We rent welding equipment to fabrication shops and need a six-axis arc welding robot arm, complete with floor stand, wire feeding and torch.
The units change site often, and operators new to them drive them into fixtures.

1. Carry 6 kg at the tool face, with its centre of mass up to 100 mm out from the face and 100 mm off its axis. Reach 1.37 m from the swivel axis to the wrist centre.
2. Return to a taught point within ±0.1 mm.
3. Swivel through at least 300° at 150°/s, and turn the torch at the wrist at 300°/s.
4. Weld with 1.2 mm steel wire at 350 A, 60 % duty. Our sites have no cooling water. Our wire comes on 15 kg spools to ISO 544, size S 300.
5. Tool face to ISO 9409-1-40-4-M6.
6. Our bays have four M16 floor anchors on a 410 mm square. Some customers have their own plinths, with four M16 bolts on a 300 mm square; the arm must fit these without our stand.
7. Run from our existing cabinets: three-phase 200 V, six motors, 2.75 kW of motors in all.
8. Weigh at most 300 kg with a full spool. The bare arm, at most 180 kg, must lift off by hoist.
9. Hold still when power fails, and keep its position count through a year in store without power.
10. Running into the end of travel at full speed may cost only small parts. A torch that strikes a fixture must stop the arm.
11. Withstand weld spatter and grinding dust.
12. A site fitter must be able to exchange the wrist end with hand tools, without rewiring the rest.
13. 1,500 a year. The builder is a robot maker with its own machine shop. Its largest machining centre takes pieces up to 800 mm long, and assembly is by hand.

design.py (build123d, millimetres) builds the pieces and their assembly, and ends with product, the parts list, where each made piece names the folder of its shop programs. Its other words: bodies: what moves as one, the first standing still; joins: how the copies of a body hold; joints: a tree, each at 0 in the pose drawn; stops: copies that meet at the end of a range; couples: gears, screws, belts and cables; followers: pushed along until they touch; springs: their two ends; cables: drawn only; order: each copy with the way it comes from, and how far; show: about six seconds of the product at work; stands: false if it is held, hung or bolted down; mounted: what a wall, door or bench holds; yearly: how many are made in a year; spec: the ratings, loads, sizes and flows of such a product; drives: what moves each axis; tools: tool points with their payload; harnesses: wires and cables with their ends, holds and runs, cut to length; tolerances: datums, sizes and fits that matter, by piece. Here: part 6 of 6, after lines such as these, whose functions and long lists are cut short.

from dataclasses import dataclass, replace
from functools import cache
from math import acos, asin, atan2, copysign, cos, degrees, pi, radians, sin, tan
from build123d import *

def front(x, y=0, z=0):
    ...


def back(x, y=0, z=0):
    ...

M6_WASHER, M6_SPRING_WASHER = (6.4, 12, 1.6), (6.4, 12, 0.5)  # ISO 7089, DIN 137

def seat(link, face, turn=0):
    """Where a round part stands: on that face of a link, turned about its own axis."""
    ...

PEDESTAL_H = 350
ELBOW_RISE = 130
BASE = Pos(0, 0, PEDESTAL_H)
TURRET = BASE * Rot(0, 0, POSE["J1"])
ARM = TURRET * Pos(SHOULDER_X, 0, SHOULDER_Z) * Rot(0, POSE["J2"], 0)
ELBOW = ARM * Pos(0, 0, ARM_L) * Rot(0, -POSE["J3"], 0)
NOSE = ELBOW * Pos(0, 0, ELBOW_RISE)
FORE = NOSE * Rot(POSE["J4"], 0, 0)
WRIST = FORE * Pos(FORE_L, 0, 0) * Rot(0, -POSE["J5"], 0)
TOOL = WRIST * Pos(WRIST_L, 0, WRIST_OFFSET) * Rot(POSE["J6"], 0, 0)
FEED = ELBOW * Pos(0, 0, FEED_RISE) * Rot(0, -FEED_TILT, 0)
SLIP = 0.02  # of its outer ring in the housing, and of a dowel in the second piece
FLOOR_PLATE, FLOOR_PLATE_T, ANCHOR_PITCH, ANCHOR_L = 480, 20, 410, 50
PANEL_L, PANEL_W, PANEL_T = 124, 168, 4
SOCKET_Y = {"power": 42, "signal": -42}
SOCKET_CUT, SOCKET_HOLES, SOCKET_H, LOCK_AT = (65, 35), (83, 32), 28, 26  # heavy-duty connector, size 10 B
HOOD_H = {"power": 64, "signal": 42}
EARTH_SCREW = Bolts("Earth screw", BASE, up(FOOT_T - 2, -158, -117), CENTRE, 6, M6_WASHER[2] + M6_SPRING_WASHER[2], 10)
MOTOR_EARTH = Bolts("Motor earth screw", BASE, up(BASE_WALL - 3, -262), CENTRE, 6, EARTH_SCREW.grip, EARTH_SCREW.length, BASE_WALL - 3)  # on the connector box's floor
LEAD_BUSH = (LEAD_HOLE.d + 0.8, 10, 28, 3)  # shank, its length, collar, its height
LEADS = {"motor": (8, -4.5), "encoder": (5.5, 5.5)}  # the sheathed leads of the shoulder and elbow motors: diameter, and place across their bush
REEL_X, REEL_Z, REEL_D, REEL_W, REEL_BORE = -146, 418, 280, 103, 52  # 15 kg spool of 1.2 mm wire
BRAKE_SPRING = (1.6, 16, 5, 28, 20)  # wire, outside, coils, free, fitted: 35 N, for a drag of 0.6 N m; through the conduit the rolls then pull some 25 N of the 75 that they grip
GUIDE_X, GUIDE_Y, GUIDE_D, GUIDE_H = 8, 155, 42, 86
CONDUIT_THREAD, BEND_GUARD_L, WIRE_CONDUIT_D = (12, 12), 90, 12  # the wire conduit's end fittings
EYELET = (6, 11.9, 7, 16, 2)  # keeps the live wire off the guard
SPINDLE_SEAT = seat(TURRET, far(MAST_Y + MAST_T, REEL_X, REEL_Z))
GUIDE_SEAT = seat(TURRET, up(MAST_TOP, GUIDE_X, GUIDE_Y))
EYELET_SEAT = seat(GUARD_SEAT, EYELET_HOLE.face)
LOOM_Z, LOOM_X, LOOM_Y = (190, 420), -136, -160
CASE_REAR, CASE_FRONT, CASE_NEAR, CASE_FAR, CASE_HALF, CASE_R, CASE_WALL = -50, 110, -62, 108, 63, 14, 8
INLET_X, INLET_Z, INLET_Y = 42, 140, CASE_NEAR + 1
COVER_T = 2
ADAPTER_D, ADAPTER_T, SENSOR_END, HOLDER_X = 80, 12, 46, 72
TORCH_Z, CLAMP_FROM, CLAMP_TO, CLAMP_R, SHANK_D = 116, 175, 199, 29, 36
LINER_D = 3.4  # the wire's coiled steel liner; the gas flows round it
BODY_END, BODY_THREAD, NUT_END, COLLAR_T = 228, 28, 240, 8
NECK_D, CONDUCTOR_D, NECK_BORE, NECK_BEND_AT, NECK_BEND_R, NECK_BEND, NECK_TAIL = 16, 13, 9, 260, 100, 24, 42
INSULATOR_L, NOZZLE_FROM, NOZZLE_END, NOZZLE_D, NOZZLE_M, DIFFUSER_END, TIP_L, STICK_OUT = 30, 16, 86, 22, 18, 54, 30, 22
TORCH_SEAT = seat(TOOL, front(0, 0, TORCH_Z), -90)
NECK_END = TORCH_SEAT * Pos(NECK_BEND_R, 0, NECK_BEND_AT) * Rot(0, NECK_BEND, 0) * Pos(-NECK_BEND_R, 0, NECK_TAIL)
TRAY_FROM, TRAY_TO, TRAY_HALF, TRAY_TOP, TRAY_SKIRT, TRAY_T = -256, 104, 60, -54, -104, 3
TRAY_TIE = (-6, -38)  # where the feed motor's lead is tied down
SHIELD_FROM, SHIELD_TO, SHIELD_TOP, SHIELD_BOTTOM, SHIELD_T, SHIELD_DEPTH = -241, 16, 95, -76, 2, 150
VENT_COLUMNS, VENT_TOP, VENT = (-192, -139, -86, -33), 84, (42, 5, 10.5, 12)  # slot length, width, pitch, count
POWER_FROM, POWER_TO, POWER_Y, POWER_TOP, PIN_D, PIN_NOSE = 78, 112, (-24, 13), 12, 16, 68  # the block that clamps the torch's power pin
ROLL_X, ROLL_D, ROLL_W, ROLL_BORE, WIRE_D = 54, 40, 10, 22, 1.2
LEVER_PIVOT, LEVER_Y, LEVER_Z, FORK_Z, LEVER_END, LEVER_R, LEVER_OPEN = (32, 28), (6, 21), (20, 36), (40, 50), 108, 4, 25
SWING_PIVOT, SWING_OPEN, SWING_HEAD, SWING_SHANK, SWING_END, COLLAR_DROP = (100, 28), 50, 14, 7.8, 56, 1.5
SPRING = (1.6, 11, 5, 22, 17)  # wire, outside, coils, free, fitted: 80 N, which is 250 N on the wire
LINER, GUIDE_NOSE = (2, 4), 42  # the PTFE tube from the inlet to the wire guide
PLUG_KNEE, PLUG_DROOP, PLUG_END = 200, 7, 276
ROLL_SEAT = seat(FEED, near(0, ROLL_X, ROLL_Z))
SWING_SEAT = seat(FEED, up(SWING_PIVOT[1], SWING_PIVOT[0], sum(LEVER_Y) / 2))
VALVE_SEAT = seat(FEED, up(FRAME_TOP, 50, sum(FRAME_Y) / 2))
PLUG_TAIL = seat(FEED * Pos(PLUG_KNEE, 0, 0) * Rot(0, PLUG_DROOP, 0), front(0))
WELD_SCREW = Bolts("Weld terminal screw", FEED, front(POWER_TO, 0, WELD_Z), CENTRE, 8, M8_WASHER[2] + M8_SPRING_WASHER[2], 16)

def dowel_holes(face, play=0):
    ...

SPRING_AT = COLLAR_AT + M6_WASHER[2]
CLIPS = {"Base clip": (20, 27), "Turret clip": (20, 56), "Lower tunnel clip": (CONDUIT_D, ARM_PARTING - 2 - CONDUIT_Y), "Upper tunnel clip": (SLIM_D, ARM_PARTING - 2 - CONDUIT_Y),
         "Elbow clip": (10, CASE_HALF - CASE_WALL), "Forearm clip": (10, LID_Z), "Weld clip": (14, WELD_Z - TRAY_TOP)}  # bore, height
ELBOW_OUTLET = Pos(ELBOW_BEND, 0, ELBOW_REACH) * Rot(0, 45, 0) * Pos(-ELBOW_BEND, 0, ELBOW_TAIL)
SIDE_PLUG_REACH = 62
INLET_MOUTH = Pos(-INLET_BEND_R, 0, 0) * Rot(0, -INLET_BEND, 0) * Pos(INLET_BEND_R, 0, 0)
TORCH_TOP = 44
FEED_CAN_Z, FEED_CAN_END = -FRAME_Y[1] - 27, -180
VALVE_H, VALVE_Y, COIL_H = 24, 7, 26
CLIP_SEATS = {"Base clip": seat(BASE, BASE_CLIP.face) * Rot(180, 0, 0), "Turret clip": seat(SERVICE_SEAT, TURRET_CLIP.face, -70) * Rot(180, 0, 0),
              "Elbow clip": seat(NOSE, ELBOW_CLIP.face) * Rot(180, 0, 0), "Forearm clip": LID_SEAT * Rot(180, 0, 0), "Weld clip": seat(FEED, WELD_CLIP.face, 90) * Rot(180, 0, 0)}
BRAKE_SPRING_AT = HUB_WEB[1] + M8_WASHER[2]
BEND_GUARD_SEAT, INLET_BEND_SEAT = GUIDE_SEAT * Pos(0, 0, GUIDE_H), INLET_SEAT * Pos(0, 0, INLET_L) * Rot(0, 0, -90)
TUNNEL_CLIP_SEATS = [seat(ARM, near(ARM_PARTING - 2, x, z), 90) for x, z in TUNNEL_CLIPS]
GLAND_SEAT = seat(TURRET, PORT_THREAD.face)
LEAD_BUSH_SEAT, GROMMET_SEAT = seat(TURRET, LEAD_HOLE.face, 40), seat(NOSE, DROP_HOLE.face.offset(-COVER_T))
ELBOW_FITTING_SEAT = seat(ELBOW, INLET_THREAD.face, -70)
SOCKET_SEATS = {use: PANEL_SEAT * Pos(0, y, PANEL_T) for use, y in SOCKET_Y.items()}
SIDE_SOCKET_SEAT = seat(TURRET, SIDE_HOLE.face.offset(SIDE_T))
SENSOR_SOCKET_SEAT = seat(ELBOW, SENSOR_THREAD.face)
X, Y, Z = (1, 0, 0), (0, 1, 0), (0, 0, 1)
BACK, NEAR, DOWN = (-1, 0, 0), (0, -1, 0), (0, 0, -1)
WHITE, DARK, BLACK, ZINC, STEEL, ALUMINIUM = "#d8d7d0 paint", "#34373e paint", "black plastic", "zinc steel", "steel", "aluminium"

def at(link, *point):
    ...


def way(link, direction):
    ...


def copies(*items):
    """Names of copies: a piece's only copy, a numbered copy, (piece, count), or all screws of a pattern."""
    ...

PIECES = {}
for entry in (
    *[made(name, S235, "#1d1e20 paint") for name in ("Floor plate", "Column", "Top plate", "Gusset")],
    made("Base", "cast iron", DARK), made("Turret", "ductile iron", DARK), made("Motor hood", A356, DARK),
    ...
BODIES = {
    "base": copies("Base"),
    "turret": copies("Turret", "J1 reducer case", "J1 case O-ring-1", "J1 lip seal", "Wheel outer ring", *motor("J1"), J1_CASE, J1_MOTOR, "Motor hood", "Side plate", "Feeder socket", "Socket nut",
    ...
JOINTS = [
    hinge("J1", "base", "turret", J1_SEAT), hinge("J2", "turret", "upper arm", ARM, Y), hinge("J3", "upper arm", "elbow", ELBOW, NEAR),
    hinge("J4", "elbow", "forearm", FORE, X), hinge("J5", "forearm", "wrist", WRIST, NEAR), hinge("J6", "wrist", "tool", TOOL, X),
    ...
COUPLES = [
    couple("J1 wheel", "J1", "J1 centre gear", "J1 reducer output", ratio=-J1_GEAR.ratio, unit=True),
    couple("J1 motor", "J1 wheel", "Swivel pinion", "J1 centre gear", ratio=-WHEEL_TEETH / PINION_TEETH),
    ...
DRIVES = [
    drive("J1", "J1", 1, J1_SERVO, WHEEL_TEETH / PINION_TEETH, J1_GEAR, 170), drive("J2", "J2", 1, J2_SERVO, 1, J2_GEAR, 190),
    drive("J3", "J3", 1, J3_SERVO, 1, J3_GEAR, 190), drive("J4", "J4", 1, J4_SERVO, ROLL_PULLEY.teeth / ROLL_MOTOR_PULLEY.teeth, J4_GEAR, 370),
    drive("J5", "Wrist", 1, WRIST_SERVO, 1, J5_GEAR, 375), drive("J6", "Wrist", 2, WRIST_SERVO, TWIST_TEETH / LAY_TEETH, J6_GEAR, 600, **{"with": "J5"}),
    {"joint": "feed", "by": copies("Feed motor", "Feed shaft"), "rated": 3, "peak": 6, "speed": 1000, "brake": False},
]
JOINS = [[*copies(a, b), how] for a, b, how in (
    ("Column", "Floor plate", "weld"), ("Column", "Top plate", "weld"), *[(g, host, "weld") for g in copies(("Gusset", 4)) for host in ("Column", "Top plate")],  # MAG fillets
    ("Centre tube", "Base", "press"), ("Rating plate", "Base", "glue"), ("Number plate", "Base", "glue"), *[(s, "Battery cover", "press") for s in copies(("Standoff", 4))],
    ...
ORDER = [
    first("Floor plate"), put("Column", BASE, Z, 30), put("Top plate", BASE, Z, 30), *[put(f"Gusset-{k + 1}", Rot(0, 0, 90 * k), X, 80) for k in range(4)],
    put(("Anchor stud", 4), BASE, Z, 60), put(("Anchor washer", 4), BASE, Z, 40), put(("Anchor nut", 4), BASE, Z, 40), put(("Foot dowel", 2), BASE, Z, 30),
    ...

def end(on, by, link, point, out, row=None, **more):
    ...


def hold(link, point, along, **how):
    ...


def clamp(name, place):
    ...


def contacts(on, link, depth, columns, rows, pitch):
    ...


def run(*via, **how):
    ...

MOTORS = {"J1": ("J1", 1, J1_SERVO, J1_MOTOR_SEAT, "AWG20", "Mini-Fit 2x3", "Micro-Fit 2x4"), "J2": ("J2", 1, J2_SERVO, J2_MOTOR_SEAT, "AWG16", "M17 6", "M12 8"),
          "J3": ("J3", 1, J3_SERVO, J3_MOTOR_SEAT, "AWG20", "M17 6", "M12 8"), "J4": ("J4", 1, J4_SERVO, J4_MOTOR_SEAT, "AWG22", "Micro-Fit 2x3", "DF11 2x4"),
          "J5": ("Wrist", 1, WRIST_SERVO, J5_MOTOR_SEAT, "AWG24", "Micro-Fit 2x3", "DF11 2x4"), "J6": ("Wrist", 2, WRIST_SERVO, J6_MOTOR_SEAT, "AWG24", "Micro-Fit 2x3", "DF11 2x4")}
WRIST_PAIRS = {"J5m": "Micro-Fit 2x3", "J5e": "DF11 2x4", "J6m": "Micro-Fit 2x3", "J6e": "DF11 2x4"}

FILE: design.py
# Inline plug pairs: the harness beyond, the housing, the link, where it lies, and the way toward the base.
PAIRS = {"J2m": ("J2 motor lead", "Mini-Fit 2x3", TURRET, (86, 30, 194), (0.45, -0.9, 0)), "J2e": ("J2 encoder lead", "DF11 2x4", TURRET, (100, 48, 203), (0.5, -0.85, 0)),
         "J3m": ("J3 motor lead", "Mini-Fit 2x3", NOSE, (16, 57, -44), X), "J3e": ("J3 encoder lead", "DF11 2x4", NOSE, (16, 72, -44), X),
         **{name: ("Forearm", housing, NOSE, (-2, 14 * k - 32, -40), X) for k, (name, housing) in enumerate(WRIST_PAIRS.items())}}
FEEDER_NETS = (("FEED+", "red", 4), ("FEED-", "black", 4), ("VALVE+", "orange", 0.2), ("VALVE-", "grey", 0.2))
COUNTER_NETS = (("FEED 5V", "pink", 0.05), ("FEED 0V", "blue", 0.05), ("FEED A", "white", 0.01), ("FEED B", "brown", 0.01), ("FEED SCREEN", "bare", 0))
SENSOR_NETS = (("CRASH 24V", "brown", 0.02), ("CRASH IN", "blue", 0.02))
SERVICE_LOOP = 220  # in the connector box: the panel and the battery cover come 120 mm off, and can be turned over
SCREENED_PAIR = {"kind": "2x0.08 screened twisted pair robot cable with drain wire", "d": 2.6}


def motor_nets(joint):
    """Net, colour, amps and wire size, in the order of the plug's pins."""
    _, _, s, _, size, *_ = MOTORS[joint]
    return [*[(f"{joint} {phase}", colour, s.amps, size) for phase, colour in zip("UVW", ("red", "white", "black"))], ("PE", "green-yellow", 0, min(size, "AWG20")),
            (f"{joint} BRAKE+", "yellow", 0.4, "AWG24"), (f"{joint} BRAKE-", "grey", 0.4, "AWG24")]


def encoder_nets(joint):
    return [(f"{joint} 5V", "pink", 0.1), (f"{joint} 0V", "blue", 0.1), ("BAT", "orange", 0.001), ("GND", "brown", 0.001),
            (f"{joint} SD+", "white", 0.01), (f"{joint} SD-", "violet", 0.01), (f"{joint} SCREEN", "bare", 0)]


def cores(nets, start=1, finish=1):
    """A cable's cores, from that pin on at each of its ends."""
    return [[net, str(start + k), str(finish + k), colour, amps] for k, (net, colour, amps, *_) in enumerate(nets)]


def axis_wires(joint, power, signal, cell, serial):
    """The wires and the serial pair that lead to an axis's two plugs; each source is an end and its first pin."""
    nets = encoder_nets(joint)
    wires = [[net, f"{power[0]}.{power[1] + k}", f"{joint}m.{k + 1}", f"{size} flex {colour}", amps] for k, (net, colour, amps, size) in enumerate(motor_nets(joint))]
    for (name, pin), size, lowest in ((signal, "AWG24 flex", 1), (cell, "AWG26 PTFE", 3)):
        wires += [[net, f"{name}.{pin + k}", f"{joint}e.{lowest + k}", f"{size} {colour}", amps] for k, (net, colour, amps) in enumerate(nets[lowest - 1:lowest + 1])]
    return wires, {**SCREENED_PAIR, "from": serial[0], "to": f"{joint}e", "cores": cores(nets[4:], serial[1], 5)}


def motor_ends(joint, row=Y, **more):
    axis, k, s, place, _, power_plug, signal_plug = MOTORS[joint]
    return {f"{joint}m": end(f"{axis} brake-{k}", power_plug, place, s.power_socket, X, row, keyed="labelled by axis", **more),
            f"{joint}e": end(f"{axis} encoder-{k}", signal_plug, place, s.signal_socket, X, row, keyed="labelled by axis", **more)}


def inline(name, beyond=False):
    """One half of a plug pair: the arm harness's, or the one beyond."""
    harness, housing, link, point, home = PAIRS[name]
    return {"by": housing, "body": "turret" if link is TURRET else "elbow", "at": at(link, *point), "out": way(link, -Vector(home) if beyond else home), "row": way(link, Vector(home).cross(Vector(Z))),
            "mates": f"Arm.{name}" if beyond else f"{harness}.{name} pair", "keyed": "labelled by axis", "after": "Nose screw-4"}


ARM_ENDS = {"power": contacts("Power socket", SOCKET_SEATS["power"], PANEL_T + 2, 11, 4, 4.5), "signal": contacts("Signal socket", SOCKET_SEATS["signal"], PANEL_T + 2, 11, 4, 4.5),
            "cell": {"board": "Battery board-1", "ref": "J1"}, "feeder": contacts("Feeder socket", SIDE_SOCKET_SEAT, 12, 3, 3, 3.5), "sensor": contacts("Sensor socket", SENSOR_SOCKET_SEAT, 9, 2, 2, 4),
            "earth": end("Motor earth screw", "ring M6", seat(BASE, MOTOR_EARTH.face), (0, 0, M6_WASHER[2]), X, Z), **motor_ends("J1"), **motor_ends("J4"), **{name: inline(name) for name in PAIRS}}
ARM_WIRES = [["PE", "power.43", "earth.1", "AWG14 flex green-yellow", 0],
             *[[net, f"power.{36 + pin}", f"feeder.{pin}", f"{'AWG20' if amps > 1 else 'AWG24'} flex {colour}", amps] for pin, (net, colour, amps) in enumerate(FEEDER_NETS, 1)]]
ARM_CABLES = [{"kind": "4x0.08 screened twisted pair robot cable with drain wire", "d": 3.6, "from": "signal", "to": "feeder", "cores": cores(COUNTER_NETS, 31, 5)},
              {**SCREENED_PAIR, "from": "signal", "to": "sensor", "cores": cores([*SENSOR_NETS, ("CRASH SCREEN", "bare", 0)], 36)}]
for n, joint in enumerate(MOTORS):
    wires, serial_pair = axis_wires(joint, ("power", 6 * n + 1), ("signal", 5 * n + 1), ("cell", 2 * n + 1), ("signal", 5 * n + 3))
    ARM_WIRES += wires
    ARM_CABLES.append(serial_pair)
FORE_ENDS, FORE_WIRES, FORE_CABLES = {}, [], []
for joint in ("J5", "J6"):
    wires, serial_pair = axis_wires(joint, (f"{joint}m pair", 1), *[(f"{joint}e pair", pin) for pin in (1, 3, 5)])
    FORE_ENDS |= motor_ends(joint) | {f"{joint}{use} pair": inline(joint + use, True) for use in "me"}
    FORE_WIRES += wires
    FORE_CABLES.append(serial_pair)

FLOOR = 12 - PEDESTAL_H


def floor_end(x, y, rise=0):
    """The lead goes on along the floor, to the cabinet or the welding source."""
    return {"by": "open", "at": at(BASE, x, y, FLOOR + rise), "out": X}


def supply_cable(use, kind, d, amps, y):
    place = SOCKET_SEATS[use] * Pos(0, 0, SOCKET_H + HOOD_H[use] - 20)
    plug_end = end(f"{use.title()} socket", "heavy-duty", place, (-64, 0, 0), BACK, drawn=f"{use.title()} plug-1", keyed="coding rib")
    return {"name": f"{use.title()} cable", "ends": {"plug": plug_end, "cabinet": floor_end(-760, y)},
            "runs": [run("plug", 625, at(BASE, -540, y, -150), at(BASE, -650, y, -300), "cabinet")], "cables": [{"kind": kind, "d": d, "from": "plug", "to": "cabinet", "amps": amps}]}


def loom_tie(k):
    return hold(ARM, (LOOM_X + 2, LOOM_Y, LOOM_Z[k - 1]), Z, tie=f"Loom bracket-{k}")


def motor_lead(joint, use, outside, inside, **plug_form):
    """From a motor's socket through its bush to the plug pair; outside is the length and way of the first stretch, inside the length of the second."""
    name, (d, across) = joint + use[0], LEADS[use]
    bush_name, place, middle = {"J2": ("Lead bush", LEAD_BUSH_SEAT, (LEAD_BUSH[3] - LEAD_BUSH[1]) / 2), "J3": ("Grommet", GROMMET_SEAT, COVER_T / 2)}[joint]
    kind, nets = {"motor": ("6x1.0 screened", motor_nets(joint)), "encoder": ("6x0.14 screened twisted pair", encoder_nets(joint))}[use]
    return {"name": f"{joint} {use} lead", "after": "Nose screw-4", "ends": {name: motor_ends(joint, Z, **plug_form)[name], f"{name} pair": inline(name, True)},
            "holds": {"bush": hold(place, (across, 0, middle), DOWN, by=f"{bush_name}-1")}, "runs": [run(name, *outside, "bush"), run("bush", inside, f"{name} pair")],
            "cables": [{"kind": f"{kind} robot cable, spatter-proof PUR", "d": d, "from": name, "to": f"{name} pair", "cores": cores(nets)}]}


HARNESSES = [
    {"name": "Arm", "after": "Nose screw-4", "ends": ARM_ENDS, "wires": ARM_WIRES, "cables": ARM_CABLES,
     "holds": {"box": hold(BASE, (-212, 0, 36), X), "base": clamp("Base clip", CLIP_SEATS["Base clip"]), "turret": clamp("Turret clip", CLIP_SEATS["Turret clip"]),
               "neck": hold(CLIP_SEATS["Turret clip"], (27, 0, CLIPS["Turret clip"][1]), X), "rear": hold(TURRET, (-70, -80, 215), BACK), "port": hold(GLAND_SEAT, (0, 0, 12), Z, by="Conduit gland-1"),
               "low": clamp("Lower tunnel clip", TUNNEL_CLIP_SEATS[0]), "high": clamp("Upper tunnel clip", TUNNEL_CLIP_SEATS[1]),
               "inlet": hold(ELBOW_FITTING_SEAT * ELBOW_OUTLET, (0, 0, -8), DOWN, by="Conduit elbow-1"), "room": hold(NOSE, (52, -12, -8), (0.2, 0.8, -0.5)),
               "deck": hold(TURRET, (108, -8, 250), (-0.1, 0, -1))},
     "runs": [*[run(use, SERVICE_LOOP, *[at(BASE, x, copysign(y, side), z) for x, y, z in ((-232, 46, 58), (-226, 68, 32), (-262, 66, 22), (-276, 36, 26), (-252, 12, 34))], "box", cover="ties")
                for use, side in SOCKET_Y.items()],
              run("cell", SERVICE_LOOP, at(BASE, -172, 44, 50), at(BASE, -180, 10, 60), at(BASE, -215, -18, 58), at(BASE, -244, -4, 50), "box", cover="sleeve"), run("earth", 50, "box"), run("box", 26, "base", cover="ties"),
              run("base", 438, at(BASE, -40, 0, 34), at(BASE, 0, 0, 80), at(BASE, 0, 0, 180), at(TURRET, 22, 14, 230), "turret"), run("turret", 27, "neck"),
              run("neck", 380, at(TURRET, 85, 10, 322), at(TURRET, 115, -5, 270), at(TURRET, 100, -45, 215), at(TURRET, 40, -85, 208), "rear", cover="ties"), run("rear", 105, "feeder"),
              run("rear", 175, at(TURRET, -140, -55, 220), at(TURRET, -160, -18, 250), "J1m", cover="ties"), run("rear", 210, at(TURRET, -140, -58, 215), at(TURRET, -163, -30, 270), "J1e", cover="ties"),
              run("neck", 135, at(TURRET, 88, 18, 322), at(TURRET, 112, 2, 290), "deck", cover="ties"), run("deck", 110, at(TURRET, 104, -20, 214), "J2m"), run("deck", 110, at(TURRET, 120, -4, 214), "J2e"),
              run("neck", 175, at(TURRET, 74, 8, 324), at(TURRET, 90, -18, 296), at(TURRET, 92, -50, 278), "port"),
              run("port", 600, at(TURRET, 105, -190, 300), at(TURRET, 140, -215, 380), at(ARM, -25, -185, 18), at(ARM, -52, -142, 110), "low", cover="brown conduit 23"), run("low", 111, "high", cover="braid"),
              run("high", 410, at(ARM, -32, -148, 432), at(ARM, 24, -204, 538), at(ARM, 60, -190, 601), at(ARM, 67, -150, 644), "inlet", cover="brown conduit 17"),
              run("inlet", 110, at(ELBOW, INLET_X, INLET_Y, INLET_Z), "room"), run("room", 130, at(NOSE, 62, 12, 5), at(NOSE, 70, 0, 34), "sensor"),
              run("room", 100, at(NOSE, 40, 8, -20), at(NOSE, 14, 2, -14), "J4m"), run("room", 125, at(NOSE, 36, 6, -24), at(NOSE, -8, 0, -22), "J4e"),
              run("room", 125, at(NOSE, 66, 18, -38), at(NOSE, 60, 50, -44), "J3m"), run("room", 130, at(NOSE, 66, 26, -40), at(NOSE, 56, 72, -44), "J3e"),
              *[run("room", 105, at(NOSE, 58, 4, -34), name) for name in WRIST_PAIRS]]},
    {"name": "Forearm", "after": "Roll belt-1", "ends": FORE_ENDS, "wires": FORE_WIRES, "cables": FORE_CABLES,
     "holds": {"rear": hold(NOSE, (-38, -8, -18), Z), "roll": clamp("Elbow clip", CLIP_SEATS["Elbow clip"]) | {"after": "Nose screw-4"}, "fore": clamp("Forearm clip", CLIP_SEATS["Forearm clip"]),
               "motors": hold(FORE, (472, 0, 24), (1, 0, 0.4))},
     "runs": [*[run(f"{name} pair", length, "rear") for name, length in zip(WRIST_PAIRS, (48, 43, 42, 48))], run("rear", 35, "roll"), run("roll", 425, at(NOSE, 120, 0, 0), "fore"), run("fore", 74, at(FORE, 440, 0, 8), "motors"),
              *[run("motors", length, name) for name, length in zip(WRIST_PAIRS, (45, 65, 85, 95))]]},
    motor_lead("J2", "motor", [205, at(TURRET, 70, 100, 345)], 106, exit=way(TURRET, BACK)), motor_lead("J2", "encoder", [200, at(TURRET, 76, 122, 345)], 100, exit=way(TURRET, BACK)),
    motor_lead("J3", "motor", [215, at(ELBOW, -150, 72, 44)], 57), motor_lead("J3", "encoder", [200, at(ELBOW, -136, 92, 44)], 64),
    {"name": "Welding loom", "after": "Weld terminal screw-1",
     "ends": {"source": floor_end(-330, -165, FLOOR_PLATE_T), "plug": end("Feeder socket", "M23 12", SIDE_SOCKET_SEAT, (SIDE_PLUG_REACH, 0, 24), X, drawn="Feeder plug-1"),
              "weld": end("Weld terminal screw", "ring M8", seat(FEED, WELD_SCREW.face), (0, 0, 0), BACK, Z),
              "gas": end("Gas valve", "fitting", VALVE_SEAT, (0, VALVE_Y - 13, 14), NEAR), "coil": end("Valve coil", "lead", VALVE_SEAT, (0, VALVE_Y - 11, VALVE_H + 16), NEAR, X),
              "motor": end("Feed motor", "lead", ROLL_SEAT, (-110, 0, FEED_CAN_Z + 25), (0.7, 0, 0.7), Y)},
     "holds": {"low": loom_tie(1), "high": loom_tie(2), "relief": clamp("Weld clip", CLIP_SEATS["Weld clip"]), "can": hold(FEED, (*TRAY_TIE, TRAY_TOP + 5), Y, tie="Feeder tray-1"),
               "side": hold(FEED, (VENT_COLUMNS[-1], -TRAY_HALF - SHIELD_T - 5.5, VENT_TOP - 9.5 * VENT[2]), X, tie="Feeder shield-1")},
     "runs": [run("source", 1560, *[at(BASE, x, y, FLOOR + FLOOR_PLATE_T + z) for x, y, z in ((-120, -150, 2), (90, -150, 2), (190, -180, 60), (150, -215, 220))],
                  at(TURRET, 90, -235, 150), at(TURRET, 50, -225, 380), "low"),  # the slack for the whole swivel hangs in one loop beside the pedestal
              run("plug", 640, at(TURRET, 8, -180, 200), at(TURRET, 60, -235, 225), at(TURRET, 60, -275, 330), at(TURRET, 30, -225, 450), "low", cover="grey sleeve"),
              run("low", 228, "high", cover="ties"),
              run("high", 700, at(ARM, -110, -175, 514), at(ELBOW, -46, -195, 55), at(ELBOW, 14, -220, 170), at(FEED, 52, -220, -86), at(FEED, 108, -165, -40), "relief"), run("relief", 72, "weld"),
              run("high", 720, at(ARM, -237, -130, 660), at(ELBOW, -250, -100, 180), at(ELBOW, -160, -85, 255), "side"), run("side", 200, at(FEED, 28, -68, 15), at(FEED, 48, -45, 58), "gas"),
              run("side", 215, at(FEED, 20, -68, 25), at(FEED, 44, -45, 80), "coil", cover="grey sleeve"),
              run("high", 740, at(ARM, -225, -150, 660), at(ELBOW, -225, -125, 170), at(ELBOW, -120, -135, 235), at(FEED, -12, -120, -50), "can", cover="grey sleeve"),
              run("can", 105, at(FEED, -8, -5, -42), "motor")],
     "cables": [{"kind": "1x50 flex welding robot cable", "d": 14, "from": "source", "to": "weld", "amps": 270}, {"kind": "PU hose 10x6.5, green", "d": 10, "from": "source", "to": "gas"},
                {"kind": "2x0.75 robot cable, grey", "d": 5.5, "from": "plug", "to": "motor", "cores": cores(FEEDER_NETS[:2])},
                {"kind": "4x0.14 screened twisted pair robot cable with drain wire, grey", "d": 4.5, "from": "plug", "to": "motor", "cores": cores(COUNTER_NETS, 5, 3)}],
     "wires": [[net, f"plug.{pin}", f"coil.{pin - 2}", f"AWG22 flex {colour}", amps] for pin, (net, colour, amps) in enumerate(FEEDER_NETS, 1) if "VALVE" in net]},
    {"name": "Torch leads",
     "ends": {"plug": end("Sensor socket", "M12 4", SENSOR_SOCKET_SEAT, (44, 0, 12), X, drawn="Sensor plug-1"), "pair": end("Torch plug", "lead", PLUG_TAIL, (-10, 23, 114), (-0.3, 1, 0.3), Z)},
     "holds": {"stem": hold(FEED, (172, -20.5, 0), X, tie="Torch plug-1")},
     "runs": [run("plug", 420, at(ELBOW, 195, -80, 148), at(ELBOW, 228, -105, 128), at(ELBOW, 185, -100, 185), at(ELBOW, 145, -85, 255), at(FEED, 142, -50, 0), "stem", cover="sleeve"),
              run("stem", 400, at(FEED, 270, -42, 0), at(FEED, 365, -40, 45), at(FEED, 385, -28, 100), at(FEED, 342, -20, 88), "pair")],
     "wires": [[net, f"plug.{pin}", f"pair.{pin}", f"0.75 mm2 flex {colour}", amps] for pin, ((net, _, amps), colour) in enumerate(zip(SENSOR_NETS, ("red", "white")), 1)]},
    {"name": "Torch gas",
     "ends": {"valve": end("Gas valve", "fitting", VALVE_SEAT, (12, VALVE_Y + 4, 18), X), "torch": end("Torch plug", "fitting", PLUG_TAIL, (0, 25, 105), (0, 1, 0.2))},
     "runs": [run("valve", 500, at(FEED, 160, 30, 35), at(FEED, 290, 38, 20), at(FEED, 365, 25, 70), at(FEED, 360, 12, 115), at(FEED, 322, 4, 95), "torch")],
     "cables": [{"kind": "PU hose 6x4, grey", "d": 6, "from": "valve", "to": "torch"}]},
    {"name": "Sensor lead",
     "ends": {"sensor": end("Collision sensor", "lead", TOOL, (17, 0, ADAPTER_D / 2), (0.3, 0, 1), Y), "torch": end("Torch body", "lead", TOOL, (62, 0, TORCH_Z - 18), (-0.4, 0, -1), Y)},
     "runs": [run("sensor", 77, "torch")],
     "cables": [{"kind": "2x0.5 sensor cable", "d": 7, "from": "sensor", "to": "torch", "cores": cores(SENSOR_NETS)}]},
    supply_cable("power", "41x1.0 screened motor cable, orange", 20, 5.6, 42), supply_cable("signal", "38x0.25 screened twisted pair cable", 15, 0.6, -42),
    {"name": "Earth", "ends": {"stud": end("Earth screw", "ring M6", seat(BASE, EARTH_SCREW.face), (0, 0, 0), BACK, Z), "cabinet": floor_end(-560, -110)},
     "runs": [run("stud", 600, at(BASE, -290, -117, -40), "cabinet")], "wires": [["PE", "stud.1", "cabinet.1", "6 mm2 green-yellow", 0]]},
]


def cord(d, finish, *through):
    return {"d": d, "finish": finish, "through": [[body, at(link, *point), way(link, direction)] for body, link, point, direction in through]}


# The nose's two dowels go in together, so their holes are held to a close position in both pieces.
DOWEL_POSITION = 0.03
TOLERANCES = {name: {"features": [{"at": at(holes.face.location, *spot, -holes.depth / 2), "d": holes.d, "position": DOWEL_POSITION} for spot in holes.spots]}
              for name, holes in (("Elbow housing", dowel_holes(front(CASE_FRONT, 0, ELBOW_RISE))), ("Elbow nose", dowel_holes(back(CASE_FRONT), SLIP)))}

WELDING_WIRE = "#b87333 steel"
product = {
    "name": "Six-axis arc welding robot, 6 kg, 1.37 m",
    "yearly": 1500,
    "pieces": PIECES,
    "bodies": BODIES,
    "joins": JOINS,
    "joints": JOINTS,
    "couples": COUPLES,
    "drives": DRIVES,
    # The stop pins and pegs wait about a degree past the controller's limits of J1 to J3.
    "stops": [{"joint": "lever", "at": 0, "between": copies("Idler outer ring", "Feed roll")}, {"joint": "lever", "at": LEVER_OPEN, "between": copies("Pressure lever", "Feeder frame")},
              {"joint": "swing", "at": SWING_OPEN, "between": copies("Swing bolt", "Swing stop")}, {"joint": "collar", "at": -COLLAR_DROP, "between": copies("Pressure collar", "Swing bolt")}],
    "followers": [{"joint": "collar", "between": copies("Pressure collar", "Pressure lever"), "toward": -1}],
    "springs": [{"copy": "Pressure spring-1", "from": ["collar", at(SWING_SEAT, 0, 0, SPRING_AT)], "to": ["swing", at(SWING_SEAT, 0, 0, SPRING_AT + SPRING[4])]},
                {"copy": "Brake spring-1", "from": ["turret", at(SPINDLE_SEAT, 0, 0, BRAKE_SPRING_AT)], "to": ["turret", at(SPINDLE_SEAT, 0, 0, BRAKE_SPRING_AT + BRAKE_SPRING[4])]}],
    "tools": [{"on": "Tool flange-1", "at": at(TOOL, 0, 0, 0), "payload_kg": 6}],
    "harnesses": HARNESSES,
    # The welding wire's way: off the reel, through its Bowden conduit and the feed rolls, then down the liner of the torch cable, which also takes current, gas and the sensor's pair to the torch.
    "cables": [
        cord(WIRE_D, WELDING_WIRE, ("turret", TURRET, (REEL_X + REEL_D / 2 - 26, GUIDE_Y, REEL_Z), (0.2, 0, 1)), ("turret", EYELET_SEAT, (0, 0, -EYELET[2]), Z), ("turret", GUIDE_SEAT, (0, 0, -18), Z)),
        # 1.5 m of conduit, for fittings that are up to 1.4 m apart; its slack bows out behind the arm
        cord(WIRE_CONDUIT_D, "#e03a30 plastic", ("turret", BEND_GUARD_SEAT, (0, 0, BEND_GUARD_L), Z), ("turret", TURRET, (-95, 240, 868), (-0.6, 0.8, -0.1)),
             ("upper arm", TURRET, (-570, 570, 742), (-1, 0.15, -0.15)), ("elbow", TURRET, (-685, 300, 768), (0.25, -1, 0.4)), ("elbow", INLET_BEND_SEAT * INLET_MOUTH, (0, 0, 0), DOWN)),
        cord(WIRE_D, WELDING_WIRE, ("elbow", FEED, (GUIDE_NOSE, 0, 0), X), ("elbow", FEED, (PIN_NOSE, 0, 0), X)),
        cord(28, "#26282c rubber", ("elbow", PLUG_TAIL, (0, 0, PLUG_END), Z), ("forearm", FORE, (670, 0, 178), (0.8, 0, -0.6)), ("wrist", WRIST, (40, 0, 155), (1, 0, 0.2)), ("tool", TORCH_SEAT, (0, 0, TORCH_TOP), Z)),
        cord(LINER_D, STEEL, ("tool", TORCH_SEAT, (0, 0, TORCH_TOP), Z), ("tool", TORCH_SEAT, (0, 0, NECK_BEND_AT), Z), ("tool", NECK_END, (0, 0, -NECK_TAIL), Z), ("tool", NECK_END, (0, 0, DIFFUSER_END - 8), Z)),
        cord(WIRE_D, WELDING_WIRE, ("tool", NECK_END, (0, 0, DIFFUSER_END + TIP_L), Z), ("tool", NECK_END, (0, 0, NOZZLE_END + STICK_OUT), Z)),
    ],
    "order": ORDER,
    "tolerances": TOLERANCES,
    "show": [
        {"move": {"J1": 70, "J2": 30, "J3": -15, "J4": 25, "J5": 35, "J6": -40}, "seconds": 1.3},
        {"move": {"J2": 55, "J3": -22, "J4": 20, "J5": 62, "J6": -30}, "seconds": 0.8},
        {"move": {"J1": 30, "J2": 52, "J3": -26, "J4": -20, "J5": 64, "J6": 30, "feed": -1440, "reel": -250}, "seconds": 2, "steady": True},
        {"move": {"J1": -105, "J2": 20, "J3": 10, "J4": -40, "J5": 30, "J6": 70}, "seconds": 1.5},
        {"move": {"J1": 0, "J2": 0, "J3": 0, "J4": 0, "J5": 0, "J6": 0}, "seconds": 1.2},
    ],
    "stands": False,
    "mounted": copies("Floor plate", ("Anchor stud", 4)),
    # 161 kg for the arm; pedestal 68, reel with its mast 21, feeder and torch 11 are estimates.
    "spec": {"grams": 261000, "volts": 200, "watts": 2750, "mates": [["Tool flange-1", "PCD 40"]],
             "flows": [{"of": "shielding gas", "bar": 0.2, "in": at(TORCH_SEAT, 0, 0, BODY_END), "out": at(NECK_END, 0, 6, NOZZLE_END - 4), "bore": 2}]},
}
